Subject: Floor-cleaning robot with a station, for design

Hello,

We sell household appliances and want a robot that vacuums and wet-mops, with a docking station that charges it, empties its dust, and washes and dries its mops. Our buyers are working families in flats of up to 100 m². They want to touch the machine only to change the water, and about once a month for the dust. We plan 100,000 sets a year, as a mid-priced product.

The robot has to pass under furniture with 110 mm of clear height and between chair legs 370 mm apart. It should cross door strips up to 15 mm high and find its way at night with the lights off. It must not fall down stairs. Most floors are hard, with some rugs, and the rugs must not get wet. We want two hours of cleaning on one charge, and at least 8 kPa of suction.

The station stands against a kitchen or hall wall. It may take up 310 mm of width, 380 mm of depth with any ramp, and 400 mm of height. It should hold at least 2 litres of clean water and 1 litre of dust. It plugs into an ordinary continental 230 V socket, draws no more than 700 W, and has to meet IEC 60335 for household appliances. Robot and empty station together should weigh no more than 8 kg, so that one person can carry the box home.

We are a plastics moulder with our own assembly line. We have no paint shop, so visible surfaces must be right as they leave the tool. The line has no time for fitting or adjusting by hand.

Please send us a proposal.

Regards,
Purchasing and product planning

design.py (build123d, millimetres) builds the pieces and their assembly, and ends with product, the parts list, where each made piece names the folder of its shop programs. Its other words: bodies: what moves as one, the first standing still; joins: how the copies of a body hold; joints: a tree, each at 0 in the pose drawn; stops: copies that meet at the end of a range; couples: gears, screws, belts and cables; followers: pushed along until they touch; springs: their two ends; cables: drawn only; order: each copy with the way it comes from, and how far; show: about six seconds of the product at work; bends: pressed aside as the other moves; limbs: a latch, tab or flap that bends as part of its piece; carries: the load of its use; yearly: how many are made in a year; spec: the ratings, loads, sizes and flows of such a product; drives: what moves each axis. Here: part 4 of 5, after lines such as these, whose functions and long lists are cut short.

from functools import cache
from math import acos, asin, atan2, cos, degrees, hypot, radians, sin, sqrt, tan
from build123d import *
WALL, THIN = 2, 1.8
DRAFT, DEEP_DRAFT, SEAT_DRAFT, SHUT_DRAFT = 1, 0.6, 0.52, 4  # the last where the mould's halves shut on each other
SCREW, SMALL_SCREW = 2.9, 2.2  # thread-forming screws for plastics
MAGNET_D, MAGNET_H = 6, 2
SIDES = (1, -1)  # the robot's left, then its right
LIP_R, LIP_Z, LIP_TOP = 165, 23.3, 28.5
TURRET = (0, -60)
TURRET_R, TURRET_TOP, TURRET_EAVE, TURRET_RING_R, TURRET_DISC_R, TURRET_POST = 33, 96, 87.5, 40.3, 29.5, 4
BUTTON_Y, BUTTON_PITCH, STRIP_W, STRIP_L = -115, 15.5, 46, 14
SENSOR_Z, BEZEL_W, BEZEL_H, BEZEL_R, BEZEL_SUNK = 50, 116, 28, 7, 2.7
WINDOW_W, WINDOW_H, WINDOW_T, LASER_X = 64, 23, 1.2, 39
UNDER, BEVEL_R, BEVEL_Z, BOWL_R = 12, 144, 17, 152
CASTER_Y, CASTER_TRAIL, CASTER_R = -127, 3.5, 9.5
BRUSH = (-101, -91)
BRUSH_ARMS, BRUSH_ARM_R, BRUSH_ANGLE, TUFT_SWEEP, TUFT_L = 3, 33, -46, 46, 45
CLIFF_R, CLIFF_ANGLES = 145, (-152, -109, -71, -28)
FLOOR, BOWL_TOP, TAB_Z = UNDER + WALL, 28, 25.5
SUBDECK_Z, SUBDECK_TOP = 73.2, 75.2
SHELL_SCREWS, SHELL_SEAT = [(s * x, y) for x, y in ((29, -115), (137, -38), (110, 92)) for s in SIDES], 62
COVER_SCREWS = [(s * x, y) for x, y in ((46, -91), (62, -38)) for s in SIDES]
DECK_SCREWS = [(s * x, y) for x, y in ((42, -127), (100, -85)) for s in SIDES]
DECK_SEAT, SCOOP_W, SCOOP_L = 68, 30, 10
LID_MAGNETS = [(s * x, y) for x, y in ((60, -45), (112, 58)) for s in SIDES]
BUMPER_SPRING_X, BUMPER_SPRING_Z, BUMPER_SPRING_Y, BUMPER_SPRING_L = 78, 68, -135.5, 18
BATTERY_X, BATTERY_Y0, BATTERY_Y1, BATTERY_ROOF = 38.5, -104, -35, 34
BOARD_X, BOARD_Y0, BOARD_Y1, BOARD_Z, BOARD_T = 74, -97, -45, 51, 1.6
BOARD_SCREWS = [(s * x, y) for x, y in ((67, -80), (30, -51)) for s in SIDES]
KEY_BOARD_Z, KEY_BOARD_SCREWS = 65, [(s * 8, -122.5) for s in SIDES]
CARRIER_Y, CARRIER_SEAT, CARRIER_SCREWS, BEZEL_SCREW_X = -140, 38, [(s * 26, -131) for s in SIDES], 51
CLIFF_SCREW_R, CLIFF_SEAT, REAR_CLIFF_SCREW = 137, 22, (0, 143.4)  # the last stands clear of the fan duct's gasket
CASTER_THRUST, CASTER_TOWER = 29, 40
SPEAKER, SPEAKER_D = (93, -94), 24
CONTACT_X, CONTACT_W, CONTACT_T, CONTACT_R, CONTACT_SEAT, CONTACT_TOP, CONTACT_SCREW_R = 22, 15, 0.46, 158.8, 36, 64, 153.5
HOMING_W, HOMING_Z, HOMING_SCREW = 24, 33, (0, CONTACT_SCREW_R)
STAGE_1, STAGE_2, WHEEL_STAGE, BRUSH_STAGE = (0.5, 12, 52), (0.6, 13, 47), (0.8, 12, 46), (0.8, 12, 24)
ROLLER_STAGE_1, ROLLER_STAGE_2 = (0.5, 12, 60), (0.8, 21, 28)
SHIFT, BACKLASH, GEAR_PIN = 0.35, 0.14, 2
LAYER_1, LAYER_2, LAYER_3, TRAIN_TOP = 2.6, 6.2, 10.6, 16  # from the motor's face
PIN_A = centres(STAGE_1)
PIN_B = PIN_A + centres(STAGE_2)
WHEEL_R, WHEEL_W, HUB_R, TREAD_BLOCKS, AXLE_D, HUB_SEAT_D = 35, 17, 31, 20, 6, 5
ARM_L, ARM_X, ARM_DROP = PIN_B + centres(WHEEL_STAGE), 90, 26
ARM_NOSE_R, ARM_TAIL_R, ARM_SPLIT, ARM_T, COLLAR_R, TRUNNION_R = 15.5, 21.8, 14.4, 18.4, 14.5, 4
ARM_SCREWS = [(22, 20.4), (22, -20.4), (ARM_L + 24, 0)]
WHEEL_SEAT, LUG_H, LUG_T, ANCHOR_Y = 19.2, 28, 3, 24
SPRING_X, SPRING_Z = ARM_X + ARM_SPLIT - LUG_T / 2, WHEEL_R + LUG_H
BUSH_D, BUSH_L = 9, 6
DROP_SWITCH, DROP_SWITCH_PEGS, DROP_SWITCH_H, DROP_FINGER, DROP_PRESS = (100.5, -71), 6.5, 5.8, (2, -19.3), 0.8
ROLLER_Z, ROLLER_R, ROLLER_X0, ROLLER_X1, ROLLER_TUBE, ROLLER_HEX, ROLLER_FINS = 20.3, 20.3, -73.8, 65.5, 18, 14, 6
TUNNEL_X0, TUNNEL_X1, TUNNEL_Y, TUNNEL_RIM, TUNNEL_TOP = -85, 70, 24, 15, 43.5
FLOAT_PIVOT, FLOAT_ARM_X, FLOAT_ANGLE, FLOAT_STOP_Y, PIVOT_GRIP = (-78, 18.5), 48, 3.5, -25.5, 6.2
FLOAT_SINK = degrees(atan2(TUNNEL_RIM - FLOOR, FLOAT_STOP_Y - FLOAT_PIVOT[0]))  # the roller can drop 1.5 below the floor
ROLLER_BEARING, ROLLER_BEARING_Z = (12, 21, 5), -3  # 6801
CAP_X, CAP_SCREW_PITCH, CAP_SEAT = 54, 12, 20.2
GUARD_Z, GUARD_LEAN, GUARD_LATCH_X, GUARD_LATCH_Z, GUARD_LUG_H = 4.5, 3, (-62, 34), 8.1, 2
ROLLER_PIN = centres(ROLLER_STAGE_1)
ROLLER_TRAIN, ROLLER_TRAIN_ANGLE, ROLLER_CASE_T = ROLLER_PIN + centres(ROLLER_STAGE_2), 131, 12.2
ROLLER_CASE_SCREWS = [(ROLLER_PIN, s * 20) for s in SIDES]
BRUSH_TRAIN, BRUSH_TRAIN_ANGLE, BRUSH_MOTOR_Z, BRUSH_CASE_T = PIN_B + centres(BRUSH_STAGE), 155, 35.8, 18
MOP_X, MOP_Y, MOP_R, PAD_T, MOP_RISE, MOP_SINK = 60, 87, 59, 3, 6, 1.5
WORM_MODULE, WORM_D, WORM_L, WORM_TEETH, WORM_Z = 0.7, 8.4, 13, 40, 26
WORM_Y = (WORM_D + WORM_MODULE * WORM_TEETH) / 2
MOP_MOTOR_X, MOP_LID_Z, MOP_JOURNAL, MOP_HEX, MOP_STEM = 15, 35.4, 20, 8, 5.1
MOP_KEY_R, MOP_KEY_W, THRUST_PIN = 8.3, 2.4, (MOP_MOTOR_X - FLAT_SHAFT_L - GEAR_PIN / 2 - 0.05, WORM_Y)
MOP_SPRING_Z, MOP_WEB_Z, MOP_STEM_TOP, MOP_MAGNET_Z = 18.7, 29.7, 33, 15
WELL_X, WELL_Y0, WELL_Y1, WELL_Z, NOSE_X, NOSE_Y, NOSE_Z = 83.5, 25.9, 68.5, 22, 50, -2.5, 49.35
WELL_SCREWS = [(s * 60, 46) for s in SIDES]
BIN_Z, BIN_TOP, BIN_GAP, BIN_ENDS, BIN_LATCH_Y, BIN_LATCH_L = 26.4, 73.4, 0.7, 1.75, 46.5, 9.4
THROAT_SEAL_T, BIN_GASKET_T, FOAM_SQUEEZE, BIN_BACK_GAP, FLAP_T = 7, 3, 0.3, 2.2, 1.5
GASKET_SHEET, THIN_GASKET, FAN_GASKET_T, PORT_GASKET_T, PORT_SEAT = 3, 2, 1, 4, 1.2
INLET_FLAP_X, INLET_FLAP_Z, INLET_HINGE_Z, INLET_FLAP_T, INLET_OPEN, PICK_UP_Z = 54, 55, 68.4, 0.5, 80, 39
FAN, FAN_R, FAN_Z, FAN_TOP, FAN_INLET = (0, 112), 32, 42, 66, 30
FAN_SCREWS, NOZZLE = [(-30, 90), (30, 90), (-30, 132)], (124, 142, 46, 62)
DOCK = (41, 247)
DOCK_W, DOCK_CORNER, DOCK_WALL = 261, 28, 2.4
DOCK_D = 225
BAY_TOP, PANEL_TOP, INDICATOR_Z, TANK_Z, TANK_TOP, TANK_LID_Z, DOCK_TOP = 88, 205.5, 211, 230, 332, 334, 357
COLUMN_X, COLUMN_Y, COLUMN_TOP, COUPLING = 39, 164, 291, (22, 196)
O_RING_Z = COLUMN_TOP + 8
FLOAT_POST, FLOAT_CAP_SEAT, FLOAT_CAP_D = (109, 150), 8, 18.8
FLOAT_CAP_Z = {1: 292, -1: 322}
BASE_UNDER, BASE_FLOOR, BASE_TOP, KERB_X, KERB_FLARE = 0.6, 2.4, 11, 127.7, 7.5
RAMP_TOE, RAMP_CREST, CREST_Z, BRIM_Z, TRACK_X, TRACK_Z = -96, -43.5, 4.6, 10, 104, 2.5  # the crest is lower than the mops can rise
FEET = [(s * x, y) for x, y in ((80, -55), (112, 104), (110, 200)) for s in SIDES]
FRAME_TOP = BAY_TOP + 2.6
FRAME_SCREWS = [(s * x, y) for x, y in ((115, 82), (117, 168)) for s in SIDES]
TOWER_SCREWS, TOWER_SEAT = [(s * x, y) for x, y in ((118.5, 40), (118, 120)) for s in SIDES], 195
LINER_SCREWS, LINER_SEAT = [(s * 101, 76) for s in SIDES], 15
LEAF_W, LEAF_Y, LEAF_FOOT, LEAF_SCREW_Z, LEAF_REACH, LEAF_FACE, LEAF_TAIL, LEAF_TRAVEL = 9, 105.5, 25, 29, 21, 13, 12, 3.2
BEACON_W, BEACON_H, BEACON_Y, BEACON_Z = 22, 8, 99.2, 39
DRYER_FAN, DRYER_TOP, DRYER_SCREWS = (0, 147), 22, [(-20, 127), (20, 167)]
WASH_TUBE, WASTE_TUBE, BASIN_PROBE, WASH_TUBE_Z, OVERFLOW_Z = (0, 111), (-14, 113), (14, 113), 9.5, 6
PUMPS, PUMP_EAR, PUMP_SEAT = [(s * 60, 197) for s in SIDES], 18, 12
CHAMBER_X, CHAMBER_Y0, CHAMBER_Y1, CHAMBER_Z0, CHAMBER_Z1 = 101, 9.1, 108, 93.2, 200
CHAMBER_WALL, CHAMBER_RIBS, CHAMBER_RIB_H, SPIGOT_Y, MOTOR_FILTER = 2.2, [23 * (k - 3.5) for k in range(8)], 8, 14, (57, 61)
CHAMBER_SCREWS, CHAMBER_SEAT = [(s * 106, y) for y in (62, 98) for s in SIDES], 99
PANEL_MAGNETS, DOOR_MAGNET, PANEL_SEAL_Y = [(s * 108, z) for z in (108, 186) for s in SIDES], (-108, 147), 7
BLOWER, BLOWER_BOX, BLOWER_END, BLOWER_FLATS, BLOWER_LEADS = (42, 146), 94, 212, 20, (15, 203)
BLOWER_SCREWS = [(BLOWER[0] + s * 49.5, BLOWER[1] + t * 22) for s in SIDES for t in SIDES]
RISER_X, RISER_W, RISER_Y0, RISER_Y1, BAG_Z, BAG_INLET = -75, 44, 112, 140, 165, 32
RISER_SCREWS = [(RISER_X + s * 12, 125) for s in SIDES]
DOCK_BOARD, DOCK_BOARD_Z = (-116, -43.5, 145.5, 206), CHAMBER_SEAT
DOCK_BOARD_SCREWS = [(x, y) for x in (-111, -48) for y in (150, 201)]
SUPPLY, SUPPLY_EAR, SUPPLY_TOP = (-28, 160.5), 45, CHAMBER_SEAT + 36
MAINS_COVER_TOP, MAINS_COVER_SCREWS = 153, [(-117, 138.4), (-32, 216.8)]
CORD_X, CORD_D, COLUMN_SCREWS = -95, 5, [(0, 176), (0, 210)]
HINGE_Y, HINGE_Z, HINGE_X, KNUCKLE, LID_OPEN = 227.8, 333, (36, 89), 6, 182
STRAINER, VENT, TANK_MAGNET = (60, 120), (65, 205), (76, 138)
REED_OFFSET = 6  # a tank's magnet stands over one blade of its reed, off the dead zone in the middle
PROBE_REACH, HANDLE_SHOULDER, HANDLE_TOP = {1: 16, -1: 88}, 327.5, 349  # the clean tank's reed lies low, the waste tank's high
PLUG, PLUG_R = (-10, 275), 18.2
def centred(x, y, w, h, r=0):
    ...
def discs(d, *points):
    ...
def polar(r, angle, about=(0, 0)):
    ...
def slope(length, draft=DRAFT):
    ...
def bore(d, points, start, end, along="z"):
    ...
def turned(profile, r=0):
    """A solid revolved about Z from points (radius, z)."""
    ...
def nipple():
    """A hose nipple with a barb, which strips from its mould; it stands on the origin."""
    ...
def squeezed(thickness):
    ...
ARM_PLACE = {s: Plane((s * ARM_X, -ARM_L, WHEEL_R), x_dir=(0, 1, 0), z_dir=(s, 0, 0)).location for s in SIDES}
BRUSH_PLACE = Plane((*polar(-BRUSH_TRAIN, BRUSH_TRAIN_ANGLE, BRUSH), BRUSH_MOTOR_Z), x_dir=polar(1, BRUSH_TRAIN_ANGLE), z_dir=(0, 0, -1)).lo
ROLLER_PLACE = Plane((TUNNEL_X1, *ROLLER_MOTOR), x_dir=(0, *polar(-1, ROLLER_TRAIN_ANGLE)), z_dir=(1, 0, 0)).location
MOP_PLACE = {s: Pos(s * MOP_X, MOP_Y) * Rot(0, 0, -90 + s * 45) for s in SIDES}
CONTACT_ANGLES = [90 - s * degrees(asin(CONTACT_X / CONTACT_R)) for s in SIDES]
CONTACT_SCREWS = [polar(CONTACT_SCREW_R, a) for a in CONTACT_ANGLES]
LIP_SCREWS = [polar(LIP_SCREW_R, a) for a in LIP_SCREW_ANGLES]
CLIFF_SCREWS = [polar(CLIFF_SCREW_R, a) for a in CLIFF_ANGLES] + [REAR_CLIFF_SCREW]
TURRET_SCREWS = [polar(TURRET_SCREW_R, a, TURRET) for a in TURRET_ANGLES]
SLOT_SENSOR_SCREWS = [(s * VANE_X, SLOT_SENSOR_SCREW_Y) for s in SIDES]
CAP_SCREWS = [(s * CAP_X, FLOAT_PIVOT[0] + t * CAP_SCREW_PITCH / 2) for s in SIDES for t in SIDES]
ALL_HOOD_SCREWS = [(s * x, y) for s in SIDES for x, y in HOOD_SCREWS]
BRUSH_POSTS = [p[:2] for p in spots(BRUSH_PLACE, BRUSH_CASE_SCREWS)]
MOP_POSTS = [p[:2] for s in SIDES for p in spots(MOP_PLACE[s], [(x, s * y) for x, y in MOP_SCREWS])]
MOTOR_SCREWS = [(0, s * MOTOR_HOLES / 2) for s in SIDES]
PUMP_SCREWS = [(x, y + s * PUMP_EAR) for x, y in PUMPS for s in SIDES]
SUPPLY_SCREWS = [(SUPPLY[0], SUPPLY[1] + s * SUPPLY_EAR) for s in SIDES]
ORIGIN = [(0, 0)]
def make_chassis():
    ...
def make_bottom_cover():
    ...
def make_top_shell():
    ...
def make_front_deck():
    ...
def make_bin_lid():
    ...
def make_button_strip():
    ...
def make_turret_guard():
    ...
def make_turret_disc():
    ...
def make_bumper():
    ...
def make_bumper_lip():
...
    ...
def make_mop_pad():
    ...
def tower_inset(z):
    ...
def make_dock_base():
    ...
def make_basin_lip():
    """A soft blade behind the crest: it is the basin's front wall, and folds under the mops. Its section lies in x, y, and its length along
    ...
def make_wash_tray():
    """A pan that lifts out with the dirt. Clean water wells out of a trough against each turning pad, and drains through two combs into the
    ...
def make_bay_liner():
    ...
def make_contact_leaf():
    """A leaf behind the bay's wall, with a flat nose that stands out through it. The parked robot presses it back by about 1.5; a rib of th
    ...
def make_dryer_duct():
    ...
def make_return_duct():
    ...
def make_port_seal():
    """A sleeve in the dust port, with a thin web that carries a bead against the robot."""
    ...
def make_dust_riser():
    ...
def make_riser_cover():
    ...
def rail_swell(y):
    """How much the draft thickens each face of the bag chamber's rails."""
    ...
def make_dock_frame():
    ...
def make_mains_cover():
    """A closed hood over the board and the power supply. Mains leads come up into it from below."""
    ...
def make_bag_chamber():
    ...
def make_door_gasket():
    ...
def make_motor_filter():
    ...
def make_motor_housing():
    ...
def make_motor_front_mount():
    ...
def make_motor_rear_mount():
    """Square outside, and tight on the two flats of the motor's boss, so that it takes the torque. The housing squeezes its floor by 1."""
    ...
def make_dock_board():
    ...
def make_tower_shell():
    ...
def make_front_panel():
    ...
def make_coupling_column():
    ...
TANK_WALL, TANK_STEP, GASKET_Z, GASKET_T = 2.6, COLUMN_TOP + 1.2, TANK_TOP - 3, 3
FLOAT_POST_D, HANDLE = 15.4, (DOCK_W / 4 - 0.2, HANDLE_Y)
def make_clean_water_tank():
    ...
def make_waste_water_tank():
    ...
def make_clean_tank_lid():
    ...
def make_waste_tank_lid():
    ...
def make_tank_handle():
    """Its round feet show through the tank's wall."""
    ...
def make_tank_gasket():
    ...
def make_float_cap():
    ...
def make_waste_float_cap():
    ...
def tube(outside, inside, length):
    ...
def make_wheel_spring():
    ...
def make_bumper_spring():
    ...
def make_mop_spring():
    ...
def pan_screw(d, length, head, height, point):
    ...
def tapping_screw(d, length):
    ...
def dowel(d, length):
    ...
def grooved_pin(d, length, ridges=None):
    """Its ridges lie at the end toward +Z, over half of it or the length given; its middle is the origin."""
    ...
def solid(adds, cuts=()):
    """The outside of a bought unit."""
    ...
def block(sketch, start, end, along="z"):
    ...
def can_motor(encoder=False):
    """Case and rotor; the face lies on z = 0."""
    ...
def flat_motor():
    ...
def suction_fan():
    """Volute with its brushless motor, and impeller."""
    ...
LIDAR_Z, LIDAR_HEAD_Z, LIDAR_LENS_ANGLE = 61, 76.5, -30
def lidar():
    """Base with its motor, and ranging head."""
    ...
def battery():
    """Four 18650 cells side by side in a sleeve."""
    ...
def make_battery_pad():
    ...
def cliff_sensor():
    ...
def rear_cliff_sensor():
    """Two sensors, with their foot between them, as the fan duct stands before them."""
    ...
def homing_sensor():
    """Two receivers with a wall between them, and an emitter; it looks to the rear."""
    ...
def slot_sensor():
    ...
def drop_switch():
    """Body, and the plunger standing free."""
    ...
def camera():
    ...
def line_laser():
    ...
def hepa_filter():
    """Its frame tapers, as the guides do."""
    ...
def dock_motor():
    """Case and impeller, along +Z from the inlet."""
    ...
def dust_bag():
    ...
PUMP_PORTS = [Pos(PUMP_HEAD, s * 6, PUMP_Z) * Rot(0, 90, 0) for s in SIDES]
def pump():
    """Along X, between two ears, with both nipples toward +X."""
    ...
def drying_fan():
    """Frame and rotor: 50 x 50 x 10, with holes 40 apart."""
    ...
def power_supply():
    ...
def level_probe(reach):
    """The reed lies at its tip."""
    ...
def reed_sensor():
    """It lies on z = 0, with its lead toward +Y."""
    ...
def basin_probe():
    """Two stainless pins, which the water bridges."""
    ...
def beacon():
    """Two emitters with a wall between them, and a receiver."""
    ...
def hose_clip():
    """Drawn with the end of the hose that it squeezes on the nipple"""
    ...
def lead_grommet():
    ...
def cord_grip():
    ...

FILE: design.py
def mains_plug():
    """Contour plug CEE 7/17, along +Z from its cord."""
    return solid([turned([(0, 0), (4.5, 0), (6, 16), (13, 30), (13, 41), (PLUG_R, 41), (PLUG_R, 45), (0, 45)])] + block(discs(2 * PLUG_R) & centred(0, 0, 40, 16), 45, 59) + bore(4.8, [(s * 9.5, 0) for s in SIDES], 59, 78))


# Places of the pieces

HERE, AT_DOCK, DOWN = Location(), Pos(*DOCK), Rot(180, 0, 0)
TO_FRONT, TO_REAR, TO_LEFT = Rot(90, 0, 0), Rot(-90, 0, 0), Rot(0, 90, 0)  # where a piece's +Z then points
ARMS, MOPS = [ARM_PLACE[s] for s in SIDES], [MOP_PLACE[s] for s in SIDES]
AXLES = [arm * Pos(ARM_L, 0) for arm in ARMS]
TRAINS = ARMS + [BRUSH_PLACE]
MOP_MOTORS = [MOP_PLACE[s] * Plane((MOP_MOTOR_X, s * WORM_Y, WORM_Z), x_dir=(0, 1, 0), z_dir=(-1, 0, 0)).location for s in SIDES]
WORMS = [MOP_PLACE[s] * Plane((0, s * WORM_Y, WORM_Z), x_dir=(0, -s, 0), z_dir=(1, 0, 0)).location for s in SIDES]
ROLLER_AXIS = Plane((ROLLER_X0 + 1.5, 0, ROLLER_Z), x_dir=(0, *polar(-1, ROLLER_TRAIN_ANGLE)), z_dir=(1, 0, 0)).location
BRUSH_HUB = Pos(*BRUSH) * Rot(0, 0, BRUSH_ANGLE)
CASTER_WHEEL = (0, CASTER_Y + CASTER_TRAIL, CASTER_R)
WELL_BACK = Pos(0, well_rear(0) - THIN, 0) * Rot(-DEEP_DRAFT, 0, 0)
BIN_BACK = Pos(0, -BIN_BACK_GAP, 0) * WELL_BACK
FILTER_BACK = Pos(0, -BIN_WALL - squeezed(THIN_GASKET), 0) * BIN_BACK
IDLE_END = ROLLER_AXIS * DOWN
ROLLER_BEARING_PLACE = ROLLER_PLACE * Pos(ROLLER_TRAIN, 0, ROLLER_BEARING_Z)
FLOAT_Z = TANK_Z + TANK_WALL
DROP_SWITCHES = [Pos(*DROP_SWITCH, FLOOR), Pos(-DROP_SWITCH[0], DROP_SWITCH[1], FLOOR + DROP_SWITCH_H) * Rot(0, 180, 0)]
DOCK_MOTOR_PLACE = AT_DOCK * Pos(BLOWER[0], CHAMBER_Y1 + 5, BLOWER[1]) * TO_REAR
PUMP_PLACES = [AT_DOCK * Pos(x, y) * Rot(0, 0, 180 * (x > 0)) for x, y in PUMPS]
NIPPLES = [AT_DOCK * Pos(s * COUPLING[0], COUPLING[1], COLUMN_TOP - WALL) * DOWN for s in SIDES] + [AT_DOCK * Pos(*place, DRYER_TOP) for place in (WASH_TUBE, WASTE_TUBE)]
NIPPLES += [place * port for place in PUMP_PLACES for port in PUMP_PORTS]
# Reed sensors: under each tank, behind the panel's magnet, and beside the magnet in the bag's collar
TANK_REEDS = [Pos(s * TANK_MAGNET[0], TANK_MAGNET[1] - REED_OFFSET, TANK_Z - DOCK_WALL) * Rot(0, 180, 0) for s in SIDES]
CHAMBER_REEDS = [Pos(slope(y - CHAMBER_Y0, DEEP_DRAFT) - CHAMBER_X, y, z) * Rot(0, 0, -DEEP_DRAFT) * Rot(0, -90, 0) for y, z in ((21, DOOR_MAGNET[1]), (94, BAG_Z))]
HANDLES = [(s * HANDLE[0], HANDLE[1]) for s in SIDES]


def at(points, z, turn=HERE, frame=HERE):
    return [frame * Pos(x, y, z) * turn for x, y in points]


def at_y(points, y, turn, frame=HERE):
    return [frame * Pos(x, y, z) * turn for x, z in points]


# Screws by what they hold: diameter, length, places
SCREWS = {
    "wheel housing": (SCREW, 9.5, at(ALL_HOOD_SCREWS, UNDER, DOWN)),
    "top shell": (SCREW, 9.5, at(SHELL_SCREWS, SHELL_SEAT - 1.6, DOWN)),
    "bottom cover": (SCREW, 9.5, at(COVER_SCREWS, UNDER - THIN, DOWN)),
    "main board": (SCREW, 9.5, at(BOARD_SCREWS, BOARD_Z + BOARD_T)),
    "carrier": (SCREW, 9.5, at(CARRIER_SCREWS, CARRIER_SEAT + WALL)),
    "fan": (SCREW, 9.5, at(FAN_SCREWS, FAN_Z + WALL)),
    "brush drive": (SCREW, 9.5, at(BRUSH_POSTS, BRUSH_MOTOR_Z)),
    "mop drive": (SCREW, 9.5, at(MOP_POSTS, MOP_LID_Z + THIN)),
    "bin well": (SCREW, 9.5, at(WELL_SCREWS, WELL_Z + THIN)),
    "liner": (SCREW, 9.5, at(LINER_SCREWS, LINER_SEAT + WALL, frame=AT_DOCK)),
    "pumps": (SCREW, 9.5, at(PUMP_SCREWS, PUMP_SEAT + WALL, frame=AT_DOCK)),
    "frame": (SCREW, 9.5, at(FRAME_SCREWS, FRAME_TOP, frame=AT_DOCK)),
    "chamber": (SCREW, 9.5, [AT_DOCK * Pos(x, y, CHAMBER_SEAT + WALL + rail_swell(y)) for x, y in CHAMBER_SCREWS]),
    "motor housing": (SCREW, 9.5, at_y(BLOWER_SCREWS, CHAMBER_Y1 - 2.2, TO_FRONT, AT_DOCK)),
    "riser": (SCREW, 9.5, at_y(RISER_SCREWS, CHAMBER_Y1 - 2.2, TO_FRONT, AT_DOCK)),
    "dock board": (SCREW, 9.5, at(DOCK_BOARD_SCREWS, DOCK_BOARD_Z + BOARD_T, frame=AT_DOCK)),
    "supply": (SCREW, 9.5, at(SUPPLY_SCREWS, CHAMBER_SEAT + WALL, frame=AT_DOCK)),
    "tower": (SCREW, 9.5, at(TOWER_SCREWS, TOWER_SEAT + 2, frame=AT_DOCK)),
    "column": (SCREW, 9.5, at(COLUMN_SCREWS, TANK_Z + THIN, frame=AT_DOCK)),
    "mains cover": (SCREW, 9.5, at(MAINS_COVER_SCREWS, FRAME_TOP + WALL, frame=AT_DOCK)),
    "drying fan": (SCREW, 19, at(DRYER_SCREWS, DRYER_TOP + 10, frame=AT_DOCK)),
    "roller gears": (SMALL_SCREW, 19, at(ROLLER_CASE_SCREWS, ROLLER_CASE_T + THIN, frame=ROLLER_PLACE)),
    "lidar": (SMALL_SCREW, 9.5, at(TURRET_SCREWS, DECK_SEAT - WALL, DOWN)),
    "deck": (SMALL_SCREW, 6.5, at(DECK_SCREWS, DECK_SEAT, DOWN)),
    "lip": (SMALL_SCREW, 6.5, at(LIP_SCREWS, LIP_Z, DOWN)),
    "button board": (SMALL_SCREW, 6.5, at(KEY_BOARD_SCREWS, KEY_BOARD_Z, DOWN)),
    "bumper sensors": (SMALL_SCREW, 6.5, at(SLOT_SENSOR_SCREWS, DECK_SEAT - THIN, DOWN)),
    "cliff sensors": (SMALL_SCREW, 6.5, at(CLIFF_SCREWS, CLIFF_SEAT + WALL)),
    "plates": (SMALL_SCREW, 6.5, at(CONTACT_SCREWS, CONTACT_SEAT + CONTACT_T)),
    "bezel": (SMALL_SCREW, 6.5, at_y([(s * BEZEL_SCREW_X, SENSOR_Z) for s in SIDES], CARRIER_Y + WALL, TO_REAR)),
    "pivot caps": (SMALL_SCREW, 6.5, at(CAP_SCREWS, CAP_SEAT + THIN)),
    "idle bush": (SMALL_SCREW, 6.5, at(ORIGIN, STUB_END + 0.5, frame=IDLE_END)),
    "homing sensor": (SMALL_SCREW, 6.5, at([HOMING_SCREW], CONTACT_SEAT + WALL)),
    "side brush": (SMALL_SCREW, 6.5, at([BRUSH], BRUSH_HUB_Z, DOWN)),
    "leaves": (SMALL_SCREW, 6.5, at_y([(s * CONTACT_X, LEAF_SCREW_Z) for s in SIDES], LEAF_Y + CONTACT_T, TO_REAR, AT_DOCK)),
}
NAMED_SIDES = (("left", 1, 1), ("right", -1, 2))  # name, sign, number of the copy
for side, s, _ in NAMED_SIDES:
    SCREWS[f"{side} gear cover"] = (SMALL_SCREW, 6.5, at(ARM_SCREWS, ARM_SPLIT + THIN, frame=ARM_PLACE[s]))
    SCREWS[f"{side} spindle"] = (SCREW, 6.5, at(ORIGIN, MOP_STEM_TOP + 0.5, frame=MOP_PLACE[s]))
    SCREWS[f"{side} keeper"] = (SMALL_SCREW, 6.5, at(ORIGIN, MOP_KEEPER_Z, frame=MOP_PLACE[s]))


def screw_copies(d, length):
    screw = tapping_screw(d, length)
    return [place * screw for *size, places in SCREWS.values() if size == [d, length] for place in places]


def screws(use):
    d, length, places = SCREWS[use]
    before = sum(len(row[2]) for row in list(SCREWS.values())[:list(SCREWS).index(use)] if row[:2] == (d, length))
    return [f"Screw {d}x{length}-{before + k + 1}" for k in range(len(places))]


def each(piece, places):
    return [place * piece for place in places]


if __name__ == "__main__":
    wheel_motor, wheel_rotor = can_motor(encoder=True)
    brush_motor, brush_rotor = can_motor()
    mop_motor, mop_rotor = flat_motor()
    fan_volute, fan_impeller = suction_fan()
    lidar_base, lidar_head = lidar()
    switch_body, switch_plunger = drop_switch()
    blower_case, blower_impeller = dock_motor()
    dryer_frame, dryer_rotor = drying_fan()
    magnet = tube(MAGNET_D, 0, MAGNET_H)
    assembly = Compound(children=[
        HERE * make_chassis(),  # Chassis-1
        HERE * make_bottom_cover(),  # Bottom cover-1
        HERE * make_top_shell(),  # Top shell-1
        HERE * make_front_deck(),  # Front deck-1
        HERE * make_bin_lid(),  # Bin lid-1
        Pos(0, BUTTON_Y) * make_button_strip(),  # Button strip-1
        Pos(*TURRET) * make_turret_guard(),  # Turret guard-1
        Pos(*TURRET, TURRET_TOP - 0.5) * make_turret_disc(),  # Turret disc-1
        Pos(*TURRET) * lidar_base,  # Lidar base-1
        Pos(*TURRET) * lidar_head,  # Lidar head-1
        HERE * make_bumper(),  # Bumper-1
        HERE * make_bumper_lip(),  # Bumper lip-1
        *each(make_bumper_spring(), at_y([(s * BUMPER_SPRING_X, BUMPER_SPRING_Z) for s in SIDES], BUMPER_SPRING_Y, TO_REAR)),  # Bumper spring
        *each(slot_sensor(), at(SLOT_SENSOR_SCREWS, 0)),  # Bumper sensor
        HERE * make_sensor_bezel(),  # Sensor bezel-1
        HERE * make_sensor_window(),  # Sensor window-1
        HERE * make_sensor_carrier(),  # Sensor carrier-1
        Pos(0, CARRIER_Y + WALL, SENSOR_Z) * camera(),  # Camera-1
        *each(line_laser(), [Pos(s * LASER_X, CARRIER_Y + WALL, SENSOR_Z) for s in SIDES]),  # Line laser
        *each(cliff_sensor(), [Rot(0, 0, a) for a in CLIFF_ANGLES]),  # Cliff sensor
        *each(make_charging_plate(), [Rot(0, 0, a) for a in CONTACT_ANGLES]),  # Charging plate
        HERE * rear_cliff_sensor(),  # Rear cliff sensor-1
        HERE * homing_sensor(),  # Homing sensor-1
        Pos(0, 0, BOARD_Z) * make_main_board(),  # Main board-1
        Pos(0, 0, KEY_BOARD_Z) * make_button_board(),  # Button board-1
        HERE * battery(),  # Battery-1
        Pos(0, 0, BATTERY_ROOF - 3) * make_battery_pad(),  # Battery pad-1
        Pos(*SPEAKER, FLOOR) * tube(SPEAKER_D, 0, 6),  # Speaker-1
        ARMS[0] * make_gear_case_left(),  # Gear case left-1
        ARMS[1] * make_gear_case_right(),  # Gear case right-1
        *each(make_gear_cover(), ARMS),  # Gear cover
        *each(wheel_motor, ARMS),  # Wheel motor
        *each(wheel_rotor, ARMS),  # Wheel motor rotor
        *each(brush_motor, [BRUSH_PLACE, ROLLER_PLACE]),  # Brush motor
        *each(brush_rotor, [BRUSH_PLACE, ROLLER_PLACE]),  # Brush motor rotor
        *each(pan_screw(2.5, 5, 5, 2.1, 0.3), [p for frame in TRAINS + [ROLLER_PLACE] for p in at(MOTOR_SCREWS, THIN, frame=frame)]),  # Motor screw
        *each(make_motor_pinion(), [t * Pos(0, 0, LAYER_1 - 0.4) for t in TRAINS] + [ROLLER_PLACE * Pos(0, 0, 7.7)]),  # Motor pinion
        *each(make_first_gear(), [t * Pos(PIN_A, 0) for t in TRAINS]),  # First gear
        *each(make_second_gear(), [t * Pos(PIN_B, 0) for t in TRAINS]),  # Second gear
        *each(dowel(GEAR_PIN, PIN_L), [t * Pos(x, 0, PIN_Z) for t in TRAINS for x in (PIN_A, PIN_B)]),  # Gear pin
        *each(make_axle_gear(), AXLES),  # Axle gear
        *each(make_axle(), AXLES),  # Axle
        *each(tube(BUSH_D, AXLE_D + 0.06, BUSH_L), [a * Pos(0, 0, z) for a in AXLES for z in BUSH_SEATS] + [Pos(IDLE_BUSH_X, 0, ROLLER_Z) * TO_LEFT]),  # Bush
        *each(make_wheel_hub(), [a * Pos(0, 0, WHEEL_SEAT) for a in AXLES]),  # Wheel hub
        *each(make_tyre(), [a * Pos(0, 0, WHEEL_SEAT) for a in AXLES]),  # Tyre
        HERE * make_wheel_housing_left(),  # Wheel housing left-1
        HERE * make_wheel_housing_right(),  # Wheel housing right-1
        *each(make_wheel_spring(), [Pos(s * SPRING_X, 3.5 - ARM_L, SPRING_Z) * TO_REAR for s in SIDES]),  # Wheel spring
        *each(switch_body, DROP_SWITCHES),  # Drop switch
        *each(switch_plunger, DROP_SWITCHES),  # Drop switch plunger
        Pos(0, CASTER_Y) * make_caster_fork(),  # Caster fork-1
        Pos(CASTER_WHEEL) * TO_LEFT * make_caster_roller(),  # Caster roller-1
        Pos(CASTER_WHEEL) * TO_LEFT * grooved_pin(2.5, 20, 2.5),  # Caster pin-1
        Pos(0, CASTER_Y, CASTER_TOWER + 0.2) * make_caster_stem(),  # Caster stem-1
        Pos(0, CASTER_Y, CASTER_THRUST) * tube(9, 4.3, 0.8),  # Thrust washer-1
        BRUSH_PLACE * make_brush_case(),  # Brush case-1
        BRUSH_PLACE * make_brush_motor_plate(),  # Brush motor plate-1
        BRUSH_PLACE * Pos(BRUSH_TRAIN, 0) * make_brush_gear(),  # Brush gear-1
        BRUSH_HUB * make_side_brush(),  # Side brush-1
        *each(make_bristle_tuft(), [BRUSH_HUB * Rot(0, 0, 360 * k / BRUSH_ARMS) for k in range(BRUSH_ARMS)]),  # Bristle tuft
        HERE * make_roller_housing(),  # Roller housing-1
        HERE * make_roller_guard(),  # Roller guard-1
        Pos(0, TUNNEL_Y, TUNNEL_RIM) * Rot(-GUARD_LEAN, 0, 0) * TO_REAR * make_squeegee(),  # Squeegee-1
        *each(grooved_pin(3, 12), [Pos(s * (FLOAT_ARM_X + 7.6 - PIVOT_GRIP), *FLOAT_PIVOT) * Rot(0, -90 * s, 0) for s in SIDES]),  # Pivot pin
        *each(make_pivot_cap(), [Pos(s * CAP_X, FLOAT_PIVOT[0], CAP_SEAT) for s in SIDES]),  # Pivot cap
        ROLLER_AXIS * make_roller_tube(),  # Roller tube-1
        ROLLER_AXIS * make_roller_sleeve(),  # Roller sleeve-1

        ROLLER_AXIS * Pos(0, 0, ROLLER_L) * make_roller_drive_end(),  # Roller drive end-1
        IDLE_END * make_roller_idle_end(),  # Roller idle end-1
        ROLLER_PLACE * make_roller_gear_case(),  # Roller gear case-1
        ROLLER_PLACE * make_roller_gear_cover(),  # Roller gear cover-1
        ROLLER_PLACE * Pos(ROLLER_PIN, 0) * make_roller_cluster_gear(),  # Roller cluster gear-1
        ROLLER_PLACE * Pos(ROLLER_TRAIN, 0) * make_roller_gear(),  # Roller gear-1
        ROLLER_BEARING_PLACE * tube(ROLLER_BEARING[0] + 2.9, ROLLER_BEARING[0], ROLLER_BEARING[2]),  # Roller bearing inner ring-1
        ROLLER_BEARING_PLACE * tube(ROLLER_BEARING[1], ROLLER_BEARING[0] + 3.3, ROLLER_BEARING[2]),  # Roller bearing outer ring-1
        *each(dowel(GEAR_PIN, 12), [ROLLER_PLACE * Pos(ROLLER_PIN, 0, 1)] + [MOP_PLACE[s] * Pos(THRUST_PIN[0], s * WORM_Y, WORM_Z - 9) for s in SIDES]),  # Short pin
        MOPS[0] * make_mop_case_left(),  # Mop case left-1
        MOPS[1] * make_mop_case_right(),  # Mop case right-1
        MOPS[0] * make_mop_lid_left(),  # Mop lid left-1
        MOPS[1] * make_mop_lid_right(),  # Mop lid right-1
        *each(mop_motor, MOP_MOTORS),  # Mop motor
        *each(mop_rotor, MOP_MOTORS),  # Mop motor rotor
        *each(make_worm(), WORMS),  # Worm
        *each(make_mop_wheel(), MOPS),  # Mop wheel
        *each(make_mop_spindle(), MOPS),  # Mop spindle
        *each(make_mop_spring(), [m * Pos(0, 0, MOP_SPRING_Z) for m in MOPS]),  # Mop spring
        *each(tube(7, 3.2, 0.5), [m * Pos(0, 0, MOP_STEM_TOP) for m in MOPS] + [IDLE_END * Pos(0, 0, STUB_END)]),  # Stop washer
        *each(make_mop_disc(), MOPS),  # Mop disc
        *each(make_mop_pad(), MOPS),  # Mop pad
        *each(magnet, [m * Pos(0, 0, MOP_MAGNET_Z) for m in MOPS] + at(LID_MAGNETS, SUBDECK_TOP, DOWN) + at(LID_MAGNETS, SUBDECK_TOP)
              + at_y(PANEL_MAGNETS, CHAMBER_Y0, TO_REAR, AT_DOCK) + at_y(PANEL_MAGNETS + [DOOR_MAGNET], CHAMBER_Y0, TO_FRONT, AT_DOCK)
              + at([(s * TANK_MAGNET[0], TANK_MAGNET[1]) for s in SIDES], TANK_Z, frame=AT_DOCK) + at(HANDLES, HANDLE_TOP, DOWN, AT_DOCK) + at(HANDLES, HANDLE_TOP + 0.1, frame=AT_DOCK)),  # Magnet
        HERE * make_bin_well(),  # Bin well-1
        HERE * make_dust_bin(),  # Dust bin-1
        HERE * make_bin_cover(),  # Bin cover-1
        Pos(0, 0, BIN_TOP - COVER_GASKET_T) * make_cover_gasket(),  # Cover gasket-1
        FILTER_BACK * Pos(0, 0, BIN_Z + BIN_WALL + 0.02) * hepa_filter(),  # Filter-1
        FILTER_BACK * Pos(0, THIN_GASKET, 0) * TO_FRONT * make_filter_gasket(),  # Filter gasket-1
        Pos(0, INLET_FLAP_Y + INLET_FLAP_T, 0) * TO_FRONT * make_inlet_flap(),  # Inlet flap-1
        Pos(0, 0, NOSE_Z + THIN) * make_throat_seal(),  # Throat seal-1
        WELL_BACK * TO_FRONT * make_bin_gasket(),  # Bin gasket-1
        Pos(0, FLAP_Y + FLAP_T, 0) * TO_FRONT * make_emptying_flap(),  # Emptying flap-1
        HERE * make_fan_duct(),  # Fan duct-1
        Pos(0, 0, DUCT_FOOT - GASKET_SHEET) * make_duct_rim_gasket(),  # Duct rim gasket-1
        Pos(0, THIN + squeezed(THIN_GASKET), 0) * WELL_BACK * TO_FRONT * make_duct_window_gasket(),  # Duct window gasket-1
        Pos(*FAN, FAN_Z - squeezed(FAN_GASKET_T)) * make_fan_gasket(),  # Fan gasket-1
        DUCT_PLACE * make_dust_duct(),  # Dust duct-1
        PORT_GASKET_PLACE * make_port_gasket(),  # Port gasket-1
        HERE * make_exhaust_duct(),  # Exhaust duct-1
        HERE * fan_volute,  # Suction fan-1
        HERE * fan_impeller,  # Suction fan impeller-1
        AT_DOCK * make_dock_base(),  # Dock base-1
        *each(solid(bore(12, ORIGIN, 0, -2)), at(FEET, 2, frame=AT_DOCK)),  # Foot
        AT_DOCK * make_wash_tray(),  # Wash tray-1
        AT_DOCK * Plane((-KERB_X, RAMP_CREST + 0.35, 0), x_dir=(0, 1, 0), z_dir=(1, 0, 0)).location * make_basin_lip(),  # Basin lip-1
        AT_DOCK * Pos(*BASIN_PROBE) * basin_probe(),  # Basin probe-1
        AT_DOCK * Pos(0, BEACON_Y, BEACON_Z) * beacon(),  # Beacon-1
        AT_DOCK * make_bay_liner(),  # Bay liner-1
        *each(make_contact_leaf(), [AT_DOCK * Pos(s * CONTACT_X, 0) for s in SIDES]),  # Contact leaf
        AT_DOCK * make_dryer_duct(),  # Dryer duct-1
        AT_DOCK * Pos(*DRYER_FAN, DRYER_TOP) * dryer_frame,  # Drying fan-1
        AT_DOCK * Pos(*DRYER_FAN, DRYER_TOP) * dryer_rotor,  # Drying fan rotor-1
        *each(pump(), PUMP_PLACES),  # Pump
        *each(hose_clip(), NIPPLES),  # Hose clip
        AT_DOCK * make_return_duct(),  # Return duct-1
        AT_DOCK * make_dust_riser(),  # Dust riser-1
        AT_DOCK * make_riser_cover(),  # Riser cover-1
        AT_DOCK * make_port_seal(),  # Port seal-1
        AT_DOCK * make_dock_frame(),  # Dock frame-1
        AT_DOCK * make_bag_chamber(),  # Bag chamber-1
        AT_DOCK * dust_bag(),  # Dust bag-1
        AT_DOCK * Pos(0, CHAMBER_Y0) * TO_FRONT * make_door_gasket(),  # Door gasket-1
        AT_DOCK * make_motor_housing(),  # Motor housing-1
        at_y([BLOWER], CHAMBER_Y1 - CHAMBER_WALL - 4, TO_FRONT, AT_DOCK)[0] * make_motor_filter(),  # Motor filter-1
        AT_DOCK * Pos(*BLOWER_LEADS, BLOWER[1] - BLOWER_BOX / 2 + 1) * lead_grommet(),  # Lead grommet-1
        at_y([BLOWER], CHAMBER_Y1, TO_REAR, AT_DOCK)[0] * make_motor_front_mount(),  # Motor front mount-1
        DOCK_MOTOR_PLACE * blower_case,  # Dock motor-1
        DOCK_MOTOR_PLACE * blower_impeller,  # Dock motor impeller-1
        at_y([BLOWER], BLOWER_END - 2.2, TO_FRONT, AT_DOCK)[0] * make_motor_rear_mount(),  # Motor rear mount-1
        AT_DOCK * Pos(0, 0, DOCK_BOARD_Z) * make_dock_board(),  # Dock board-1
        AT_DOCK * Pos(*SUPPLY, CHAMBER_SEAT) * power_supply(),  # Power supply-1
        AT_DOCK * make_mains_cover(),  # Mains cover-1
        *each(reed_sensor(), [AT_DOCK * place for place in TANK_REEDS + CHAMBER_REEDS]),  # Reed sensor
        AT_DOCK * Pos(CORD_X, DOCK_D, BASE_TOP + 5) * cord_grip(),  # Cord grip-1
        AT_DOCK * Pos(*PLUG, PLUG_R) * TO_LEFT * mains_plug(),  # Mains plug-1
        AT_DOCK * make_tower_shell(),  # Tower shell-1
        AT_DOCK * Pos(0, tower_inset(INDICATOR_Z), INDICATOR_Z) * TO_REAR * solid(bore(3, ORIGIN, 0, 3) + bore(3.8, ORIGIN, DOCK_WALL + 0.03, DOCK_WALL + 1)),  # Indicator-1
        AT_DOCK * make_front_panel(),  # Front panel-1
        AT_DOCK * make_coupling_column(),  # Coupling column-1
        *each(Torus(4.75, 0.75), [AT_DOCK * Pos(s * COUPLING[0], COUPLING[1], O_RING_Z) for s in SIDES]),  # O-ring
        AT_DOCK * Pos(*FLOAT_POST, TANK_Z) * level_probe(PROBE_REACH[1]),  # Empty probe-1
        AT_DOCK * Pos(-FLOAT_POST[0], FLOAT_POST[1], TANK_Z) * level_probe(PROBE_REACH[-1]),  # Full probe-1
        AT_DOCK * make_clean_water_tank(),  # Clean water tank-1
        AT_DOCK * make_waste_water_tank(),  # Waste water tank-1
        AT_DOCK * make_clean_tank_lid(),  # Clean tank lid-1
        AT_DOCK * make_waste_tank_lid(),  # Waste tank lid-1
        *each(make_tank_handle(), at(HANDLES, 0, frame=AT_DOCK)),  # Tank handle
        *each(grooved_pin(2, 12), [AT_DOCK * Pos(s * x, HINGE_Y, HINGE_Z) * Rot(0, -90 * s * t, 0) for s in SIDES for x, t in zip(HINGE_X, SIDES)]),  # Hinge pin
        *each(make_tank_gasket(), [AT_DOCK * Pos(0, 0, GASKET_Z), AT_DOCK * Pos(0, 0, GASKET_Z + GASKET_T) * Rot(0, 180, 0)]),  # Tank gasket
        *each(tube(30, 16, 15), [AT_DOCK * Pos(s * FLOAT_POST[0], FLOAT_POST[1], FLOAT_Z) for s in SIDES]),  # Float
        AT_DOCK * Pos(*FLOAT_POST, FLOAT_CAP_Z[1]) * make_float_cap(),  # Float cap-1
        AT_DOCK * Pos(-FLOAT_POST[0], FLOAT_POST[1], FLOAT_CAP_Z[-1]) * make_waste_float_cap(),  # Waste float cap-1
        AT_DOCK * Pos(*STRAINER, FLOAT_Z) * solid(bore(16, ORIGIN, 0, 12) + [nipple().moved(Pos(0, 0, 12))]),  # Foot valve-1
        *screw_copies(SCREW, 9.5),  # Screw 2.9x9.5
        *screw_copies(SCREW, 6.5),  # Screw 2.9x6.5
        *screw_copies(SCREW, 19),  # Screw 2.9x19
        *screw_copies(SMALL_SCREW, 6.5),  # Screw 2.2x6.5
        *screw_copies(SMALL_SCREW, 9.5),  # Screw 2.2x9.5
        *screw_copies(SMALL_SCREW, 19),  # Screw 2.2x19
    ])


# The product

WHITE, GREY, DARK, BLACK, NATURAL = "white plastic", "#a9acb2 plastic", "#55585e plastic", "black plastic", "#ece6d6 plastic"
MADE = {
    ("ABS", WHITE): ["Top shell", "Front deck", "Bin lid", "Sensor bezel", "Bin well", "Dock base", "Bay liner", "Front panel", "Clean tank lid", "Waste tank lid", "Coupling column"],
    ("ABS V0", WHITE): ["Tower shell"],
    ("PC-ABS", WHITE): ["Bumper", "Turret guard"],
    ("TPU", WHITE): ["Button strip"],
    ("PC", BLACK): ["Sensor window"],
    ("ABS", GREY): ["Bumper lip", "Roller guard", "Mop disc", "Bin cover", "Wash tray", "Float cap", "Waste float cap", "Tank handle"],
    ("ABS V0", GREY): ["Dock frame", "Bag chamber", "Motor housing", "Mains cover"],
    ("ABS", DARK): ["Chassis", "Bottom cover", "Wheel housing left", "Wheel housing right", "Roller housing", "Fan duct", "Dust duct", "Exhaust duct", "Dryer duct"],
    ("ABS", BLACK): ["Sensor carrier", "Brush motor plate", "Return duct", "Dust riser", "Riser cover"],
    ("ABS", "clear"): ["Dust bin"],
    ("ABS", "black clear"): ["Clean water tank"],
    ("ABS", "#4b4c4f smoked plastic"): ["Waste water tank"],
    ("acetal (POM)", NATURAL): ["First gear", "Axle gear", "Brush gear", "Roller cluster gear", "Mop wheel", "Roller drive end", "Roller idle end", "Pivot cap"],
    ("PA6", NATURAL): ["Motor pinion", "Second gear", "Roller gear", "Mop spindle"],
    ("PA6", BLACK): ["Caster fork", "Caster roller", "Wheel hub", "Brush case", "Mop case left", "Mop case right", "Mop lid left", "Mop lid right"],
    ("PA6-GF30", BLACK): ["Gear case left", "Gear case right", "Gear cover"],
    ("acetal (POM)", BLACK): ["Roller gear case", "Roller gear cover"],
    ("TPE", "black rubber"): ["Port seal"],
    ("TPU", BLACK): ["Tyre", "Side brush"],
    ("TPE", "#c0281e rubber"): ["Roller sleeve"],
    ("rubber EPDM", "black rubber"): ["Motor front mount", "Motor rear mount", "Emptying flap", "Inlet flap", "Squeegee", "Basin lip"],
    ("foam", "black foam"): ["Throat seal", "Bin gasket", "Cover gasket", "Door gasket", "Tank gasket", "Battery pad", "Filter gasket", "Duct rim gasket", "Duct window gasket", "Fan gasket", "Port gasket",
                             "Motor filter"],
    ("felt", "#b9b6bd felt"): ["Mop pad"],
    ("aluminium 5052-H32", "aluminium"): ["Turret disc"],
    ("aluminium 6063-T6", "aluminium"): ["Roller tube"],
    ("brass C260", "nickel"): ["Charging plate"],
    ("phosphor bronze", "nickel"): ["Contact leaf"],
    ("brass C360", "brass"): ["Worm"],
    ("stainless steel 304", "stainless steel"): ["Axle", "Caster stem", "Mop spring"],
    ("spring steel", "steel"): ["Wheel spring", "Bumper spring"],
    ("FR4", "green"): ["Main board", "Button board", "Dock board"],
}
PIECES = {name: {"folder": name.lower().replace(" ", "_"), "material": material, "finish": finish} for (material, finish), names in MADE.items() for name in names}

MOTOR_THREADS = [{"male": False, "d": 2.5, "pitch": 0.45, "from": [x, y, 0], "to": [x, y, -4]} for x, y in MOTOR_SCREWS]
WHEEL_MOTOR, BRUSH_MOTOR, MOP_MOTOR = "370 DC motor 12 V 5 W 4900 rpm with Hall encoder, knurled shaft", "370 DC motor 12 V 10 W 8000 rpm, knurled shaft", "280 DC motor 12 V 6 W 6000 rpm, long knurled shaft"
SUCTION_FAN, LIDAR = "brushless fan motor 14.4 V 55 W 10 kPa with volute, impeller and driver", "360 degree lidar 5 V 1.5 W with motor"
DOCK_MOTOR, MICROSWITCH = "vacuum fan motor 230 V 650 W with impeller, thermal cut-out and two flats on its rear boss, double insulated", "subminiature microswitch 30 V 0.1 A"
DRYING_FAN = "axial fan with motor 50 x 50 x 10, 20 V 2 W"
BOUGHT = {  # what it is, finish, material, grams
    "Wheel motor": (WHEEL_MOTOR, "zinc steel", "steel", 56), "Wheel motor rotor": (WHEEL_MOTOR, "steel", "steel", 2),
    "Brush motor": (BRUSH_MOTOR, "zinc steel", "steel", 51), "Brush motor rotor": (BRUSH_MOTOR, "steel", "steel", 1),
    "Mop motor": (MOP_MOTOR, "zinc steel", "steel", 38), "Mop motor rotor": (MOP_MOTOR, "steel", "steel", 1.3),
    "Suction fan": (SUCTION_FAN, BLACK, "PBT-GF30", 115), "Suction fan impeller": (SUCTION_FAN, DARK, "PBT-GF30", 30),
    "Lidar base": (LIDAR, BLACK, "PC-ABS", 95), "Lidar head": (LIDAR, BLACK, "PC-ABS", 45),
    "Battery": ("lithium-ion battery pack 14.4 V 3200 mAh, 4 x 18650, with protection board and thermistor", "#1f5fd0 plastic", "PVC", 205),
    "Camera": ("infrared camera module 3.3 V 0.4 W", BLACK, "PC", 4),
    "Line laser": ("line laser module 850 nm 3.3 V 0.1 W class 1", GREY, "brass", 2),
    "Cliff sensor": ("infrared reflective cliff sensor 3.3 V", "#8b8e96 plastic", "PC", 2),
    "Bumper sensor": ("slotted optical sensor 3.3 V", BLACK, "PC", 1),
    "Rear cliff sensor": ("two infrared reflective cliff sensors 3.3 V on one foot", "#8b8e96 plastic", "PC", 3),
    "Homing sensor": ("infrared homing module 3.3 V, two 38 kHz receivers and an emitter, with a socket for the rear cliff sensors", BLACK, "PC", 2),
    "Drop switch": (MICROSWITCH, BLACK, "PBT-GF30", 0.8), "Drop switch plunger": (MICROSWITCH, WHITE, "PBT-GF30", 0.04),
    "Speaker": ("speaker 24 mm 8 ohm 0.5 W", BLACK, "ABS", 6),
    "Filter": ("pleated HEPA filter cassette 76 x 42 x 12 with mesh pre-filter", "white paper", "paper", 9),
    "Bristle tuft": ("tuft of nylon bristles 0.2 mm", BLACK, "PA6", 0.4),
    "Bush": ("sintered bronze bush 6x9x6", "bronze", "sintered bronze", 1.5),
    "Caster pin": ("pin 2.5 x 20 with one knurled end", "stainless steel", "stainless steel 303", 0.8),
    "Pivot pin": ("half-length grooved pin ISO 8745 3 x 12", "stainless steel", "stainless steel 303", 0.7),
    "Hinge pin": ("half-length grooved pin ISO 8745 2 x 12", "stainless steel", "stainless steel 303", 0.3),
    "Dock motor": (DOCK_MOTOR, "zinc steel", "steel", 745), "Dock motor impeller": (DOCK_MOTOR, "aluminium", "aluminium", 35),
    "Dust bag": ("nonwoven dust bag 1.3 L, with a magnet in its collar", "white fabric", "fabric", 22),
    "Pump": ("diaphragm water pump 20 V 5 W", NATURAL, "PP", 75),
    "Drying fan": (DRYING_FAN, BLACK, "PBT-GF30", 12), "Drying fan rotor": (DRYING_FAN, BLACK, "PBT-GF30", 6),
    "Power supply": ("enclosed power supply 230 V to 20 V 2.5 A, class II, with fuse", BLACK, "PC V0", 150),
    "Cord grip": ("strain relief grommet with cord clamp", "black rubber", "rubber", 2),
    "Mains plug": ("contour plug CEE 7/17 250 V 16 A, moulded on its cord", WHITE, "PVC", 20),
    "Indicator": ("3 mm indicator lamp 3.3 V with smoked lens", BLACK, "PC", 0.2),
    "Empty probe": ("reed level sensor 6 x 18", BLACK, "PA6", 1.5), "Full probe": ("potted reed level sensor 6 x 90", BLACK, "PA6-GF30", 4),
    "Reed sensor": ("flat reed sensor 16 x 6 x 4", BLACK, "ABS", 0.8),
    "Basin probe": ("two-pin water level probe 6 mm", BLACK, "ABS", 1.2),
    "Beacon": ("infrared dock beacon 3.3 V, two emitters and a 38 kHz receiver", BLACK, "PC", 1.5),
    "Hose clip": ("spring band clip for 7 mm hose", "zinc steel", "spring steel", 0.6),
    "Lead grommet": ("cable grommet for a 7 mm hole", "black rubber", "rubber", 0.2),
    "Float": ("magnetic ring float 30 x 15", NATURAL, "PP", 5),
    "Foot valve": ("weighted foot valve 16 mm with strainer, opening at 0.05 bar", GREY, "PP", 9),
}
PIECES |= {name: dict(zip(("bought", "finish", "material", "grams"), row)) for name, row in BOUGHT.items()}
for name in ("Contact leaf", "Bristle tuft"):
    PIECES[name]["flexible"] = True
for name in ("Wheel motor", "Brush motor"):
    PIECES[name]["threads"] = MOTOR_THREADS
# The motor screws have a nylon locking patch
PIECES |= {name: {"bought": size} for name, size in {
    "Motor screw": "ISO7045 M2.5x5", "Gear pin": "ISO2338 2x16", "Short pin": "ISO2338 2x12", "Roller bearing inner ring": "BEARING 6801", "Roller bearing outer ring": "BEARING 6801",
    "Thrust washer": "NYLON M4", "Stop washer": "ISO7089 M3", "Magnet": "MAGNET 6x2", "Foot": "FOOT 12x2", "O-ring": "ORING 8x1.5"}.items()}
PIECES |= {f"Screw {d}x{length}": {"bought": f"TAPPING {d}x{length}"} for d, length, _ in SCREWS.values()}

X, Y, Z = (1, 0, 0), (0, 1, 0), (0, 0, 1)
UP, BELOW, FRONT, REAR = Z, (0, 0, -1), (0, -1, 0), Y


def copies(name, *numbers):
    return [f"{name}-{n}" for n in numbers]


def ones(*names):
    return [f"{name}-1" for name in names]


def point(place, *local):
    return tuple((place * Pos(*local)).position) if local else tuple(place.position)


def axis_of(place):
    return tuple(Plane(place).z_dir)


def put(names, way=None, travel=40, **more):
    return {"put": names if isinstance(names, list) else [names], **({"from": way, "travel": travel} if way else {}), **more}


def driven_in(use):
    return put(screws(use), axis_of(SCREWS[use][2][0]), 70)


def group(name, *steps):
    return {"group": name, "steps": list(steps)}


FLOAT_CAPS = {1: "Float cap-1", -1: "Waste float cap-1"}
BODIES, JOINTS, JOINS, COUPLES, FOLLOWERS, STOPS, SPRINGS, DRIVES = {"dock": []}, [], [], [], [], [], [], []


def joint(name, kind, on, members, where, axis, **more):
    BODIES[name] = members
    JOINTS.append({"name": name, "type": kind, "on": on, "moves": name, "at": where, "axis": axis, **more})


def join(how, first, *others):
    JOINS.extend([other, first, how] for other in others)


def mesh(follower, driver, stage, *between):
    COUPLES.append({"follows": follower, "drive": driver, "ratio": -stage[2] / stage[1], "between": between})


def spur_train(name, on, place, n, last_stage, output, rotor):
    """Motor pinion and two cluster gears, which turn the output wheel of a joint."""
    axis = axis_of(place)
    joint(f"{name} second gear", "hinge", on, [f"Second gear-{n}"], point(place, PIN_B, 0, LAYER_3), axis)
    joint(f"{name} first gear", "hinge", on, [f"First gear-{n}"], point(place, PIN_A, 0, LAYER_2), axis)
    joint(f"{name} rotor", "hinge", on, [rotor, f"Motor pinion-{n}"], point(place), axis)
    mesh(f"{name} second gear", name, last_stage, f"Second gear-{n}", output)
    mesh(f"{name} first gear", f"{name} second gear", STAGE_2, f"First gear-{n}", f"Second gear-{n}")
    mesh(f"{name} rotor", f"{name} first gear", STAGE_1, f"Motor pinion-{n}", f"First gear-{n}")
    join("press", rotor, f"Motor pinion-{n}")


def train_steps(place, n, motor, number):
    way = axis_of(place)
    return [put([f"{motor}-{number}", f"{motor} rotor-{number}"], axis_of(place * DOWN)), put(copies("Motor screw", 2 * n - 1, 2 * n), way), put(f"Motor pinion-{n}", way)]


# The robot isn't jointed to its dock: it rolls and steers anywhere on its wheels, and backs up the ramp to park. Here it slides and turns
ROBOT = ones("Chassis", "Bottom cover", "Top shell", "Front deck", "Button strip", "Turret guard", "Turret disc", "Lidar base", "Sensor bezel", "Sensor window", "Sensor carrier", "Camera", "Main board",
             "Button board", "Battery", "Battery pad", "Speaker", "Wheel housing left", "Wheel housing right", "Thrust washer", "Brush case", "Brush motor plate", "Brush motor", "Mop case left",
             "Mop case right", "Mop lid left", "Mop lid right", "Bin well", "Throat seal", "Bin gasket", "Fan duct", "Dust duct", "Exhaust duct", "Suction fan", "Duct rim gasket", "Duct window gasket", "Fan gasket", "Port gasket", "Homing sensor", "Rear cliff sensor")
ROBOT += [c for name in ("Bumper spring", "Bumper sensor", "Line laser", "Charging plate", "Wheel spring", "Drop switch", "Pivot cap", "Mop motor") for c in copies(name, 1, 2)]
ROBOT += copies("Cliff sensor", 1, 2, 3, 4) + copies("Magnet", 3, 4, 5, 6) + copies("Motor screw", 5, 6) + copies("Gear pin", 5, 6) + copies("Short pin", 2, 3)
ROBOT += [c for use in ("wheel housing", "top shell", "bottom cover", "main board", "carrier", "fan", "brush drive", "mop drive", "bin well", "lidar", "deck", "button board", "bumper sensors",
                        "cliff sensors", "plates", "bezel", "pivot caps", "homing sensor") for c in screws(use)]
joint("robot", "turn-slide", "dock", ROBOT, (0, 0, 0), FRONT, about=Z, range={"slide": [0, 400], "turn": [-180, 180]}, loose=True, after={"robot.slide": 60})

for side, s, n in NAMED_SIDES:
    arm, case, out = ARM_PLACE[s], f"Gear case {side}-1", (s, 0, 0)
    joint(f"{side} arm", "hinge", "robot", [case, f"Gear cover-{n}", f"Wheel motor-{n}", *screws(f"{side} gear cover")] + [c for name in ("Motor screw", "Gear pin", "Bush") for c in copies(name, 2 * n - 1, 2 * n)],
          point(arm), (-1, 0, 0), range=[0, ARM_DROP], holds_by="load")
    joint(f"{side} wheel", "hinge", f"{side} arm", [f"{name}-{n}" for name in ("Axle", "Axle gear", "Wheel hub", "Tyre")], point(arm, ARM_L, 0, LAYER_3), out)
    spur_train(f"{side} wheel", f"{side} arm", arm, n, WHEEL_STAGE, f"Axle gear-{n}", f"Wheel motor rotor-{n}")
    STOPS += [{"joint": f"{side} arm", "at": 0, "between": [case, f"Wheel housing {side}-1"]}, {"joint": f"{side} arm", "at": ARM_DROP, "between": [case, "Chassis-1"]}]
    SPRINGS.append({"copy": f"Wheel spring-{n}", "from": [f"{side} arm", (s * SPRING_X, 3.5 - ARM_L, SPRING_Z)], "to": ["robot", (s * SPRING_X, ANCHOR_Y - 2, SPRING_Z)]})
    DRIVES.append({"joint": f"{side} wheel", "by": [f"Wheel motor-{n}", f"Wheel motor rotor-{n}"], "rated": 0.33, "peak": 1.1, "speed": 490, "brake": False})
    join("press", f"Axle-{n}", f"Axle gear-{n}", f"Wheel hub-{n}")
    join("overmould", f"Wheel hub-{n}", f"Tyre-{n}")
    join("press", case, f"Bush-{2 * n - 1}")
    join("press", f"Gear cover-{n}", f"Bush-{2 * n}")
    join("glue", "Chassis-1", f"Drop switch-{n}")
    joint(f"{side} drop switch", "slide", "robot", [f"Drop switch plunger-{n}"], point(DROP_SWITCHES[n - 1], 0.9, 4, 2.9), FRONT, range=[0, 1])
    FOLLOWERS.append({"joint": f"{side} drop switch", "between": [f"Drop switch plunger-{n}", case], "toward": -1})

    mop, centre = MOP_PLACE[s], (s * MOP_X, MOP_Y)
    joint(f"{side} mop", "hinge", "robot", [f"Mop wheel-{n}", f"Mop spring-{n}"], (*centre, WORM_Z), Z)
    # The mops ride on springs; a driven lift for carpets is left out
    joint(f"{side} mop float", "slide", f"{side} mop", [f"{name}-{n}" for name in ("Mop spindle", "Stop washer", "Magnet", "Mop disc", "Mop pad")] + screws(f"{side} spindle") + screws(f"{side} keeper"),
          (*centre, MOP_WEB_Z), Z, range=[-MOP_SINK, MOP_RISE], holds_by="load")
    joint(f"{side} mop rotor", "hinge", "robot", [f"Mop motor rotor-{n}", f"Worm-{n}"], point(WORMS[n - 1]), axis_of(WORMS[n - 1]))
    COUPLES.append({"follows": f"{side} mop rotor", "drive": f"{side} mop", "ratio": s * WORM_TEETH, "between": [f"Worm-{n}", f"Mop wheel-{n}"]})
    STOPS += [{"joint": f"{side} mop float", "at": end, "between": [f"{name}-{n}", f"Mop wheel-{n}"]} for end, name in ((-MOP_SINK, "Stop washer"), (MOP_RISE, "Mop spindle"))]
    SPRINGS.append({"copy": f"Mop spring-{n}", "from": [f"{side} mop float", (*centre, MOP_SPRING_Z)], "to": [f"{side} mop", (*centre, MOP_WEB_Z)]})
    DRIVES.append({"joint": f"{side} mop", "by": [f"Mop motor-{n}", f"Mop motor rotor-{n}"], "rated": 0.15, "peak": 0.5, "speed": 900, "brake": False})
    join("press", f"Mop motor rotor-{n}", f"Worm-{n}")
    join("press", f"Mop case {side}-1", f"Short pin-{n + 1}")
    join("glue", f"Mop spindle-{n}", f"Magnet-{n}")
    join("magnet", f"Magnet-{n}", *screws(f"{side} keeper"))  # the hexagon takes the torque
    join("glue", f"Mop disc-{n}", f"Mop pad-{n}")  # hook-and-loop tape

    spring = (s * BUMPER_SPRING_X, BUMPER_SPRING_Y, BUMPER_SPRING_Z)
    SPRINGS.append({"copy": f"Bumper spring-{n}", "from": ["bumper", spring], "to": ["robot", (spring[0], spring[1] + BUMPER_SPRING_L, spring[2])]})

    water = "Clean" if s > 0 else "Waste"
    tank_copy, lid_copy, name, rise = f"{water} water tank-1", f"{water} tank lid-1", water.lower(), FLOAT_CAP_Z[s] - FLOAT_Z - 15
    joint(f"{name} lid", "hinge", "dock", [lid_copy, f"Tank gasket-{n}", f"Magnet-{23 + n}"], point(AT_DOCK, s * sum(HINGE_X) / 2, HINGE_Y, HINGE_Z), (-1, 0, 0), range=[0, LID_OPEN], holds_by="hand")
    joint(f"{name} float", "slide", "dock", [f"Float-{n}"], point(AT_DOCK, s * FLOAT_POST[0], FLOAT_POST[1], FLOAT_Z), Z, range=[0, rise], holds_by="load")
    STOPS += [{"joint": f"{name} lid", "at": end, "between": [lid_copy, tank_copy]} for end in (0, LID_OPEN)]
    STOPS += [{"joint": f"{name} float", "at": 0, "between": [f"Float-{n}", tank_copy]}, {"joint": f"{name} float", "at": rise, "between": [f"Float-{n}", FLOAT_CAPS[s]]}]
    join("rests", "Tower shell-1", tank_copy)  # plugged over its O-ring, and lifted off to fill or empty
    join("press", tank_copy, *copies("Hinge pin", 2 * n - 1, 2 * n))
    # The handle is fixed, and does not fold
    join("glue", tank_copy, FLOAT_CAPS[s], f"Tank handle-{n}", f"Magnet-{19 + n}")
    join("glue", f"Tank handle-{n}", f"Magnet-{21 + n}")  # with the lid's magnet, it is the lid's catch
    join("glue", lid_copy, f"Tank gasket-{n}", f"Magnet-{23 + n}")

joint("caster swivel", "hinge", "robot", ones("Caster fork", "Caster stem", "Caster pin"), (0, CASTER_Y, CASTER_THRUST), Z)
joint("caster wheel", "hinge", "caster swivel", ["Caster roller-1"], CASTER_WHEEL, X)

TUFTS = copies("Bristle tuft", *range(1, BRUSH_ARMS + 1))
joint("side brush", "hinge", "robot", ones("Brush gear", "Side brush") + TUFTS + screws("side brush"), (*BRUSH, FLOOR), BELOW)
spur_train("side brush", "robot", BRUSH_PLACE, 3, BRUSH_STAGE, "Brush gear-1", "Brush motor rotor-1")
joint("roller float", "hinge", "robot", ones("Roller housing", "Roller guard", "Squeegee", "Roller gear case", "Roller gear cover", "Short pin", "Roller bearing outer ring") + ["Brush motor-2", "Bush-5"] + copies("Pivot pin", 1, 2)
      + copies("Motor screw", 7, 8) + screws("roller gears"), (0, *FLOAT_PIVOT), X, range=[-FLOAT_SINK, FLOAT_ANGLE], holds_by="load")  # its weight presses the fins on the floor
joint("roller", "hinge", "roller float", ones("Roller tube", "Roller sleeve", "Roller drive end", "Roller idle end", "Roller gear", "Roller bearing inner ring") + ["Stop washer-3"] + screws("idle bush"), (0, 0, ROLLER_Z), X)
joint("roller cluster gear", "hinge", "roller float", ["Roller cluster gear-1"], point(ROLLER_PLACE, ROLLER_PIN, 0, LAYER_2), X)
joint("roller rotor", "hinge", "roller float", ["Brush motor rotor-2", "Motor pinion-4"], point(ROLLER_PLACE), X)
mesh("roller cluster gear", "roller", ROLLER_STAGE_2, "Roller cluster gear-1", "Roller gear-1")
mesh("roller rotor", "roller cluster gear", ROLLER_STAGE_1, "Motor pinion-4", "Roller cluster gear-1")
joint("lidar", "hinge", "robot", ["Lidar head-1"], (*TURRET, LIDAR_HEAD_Z), Z)
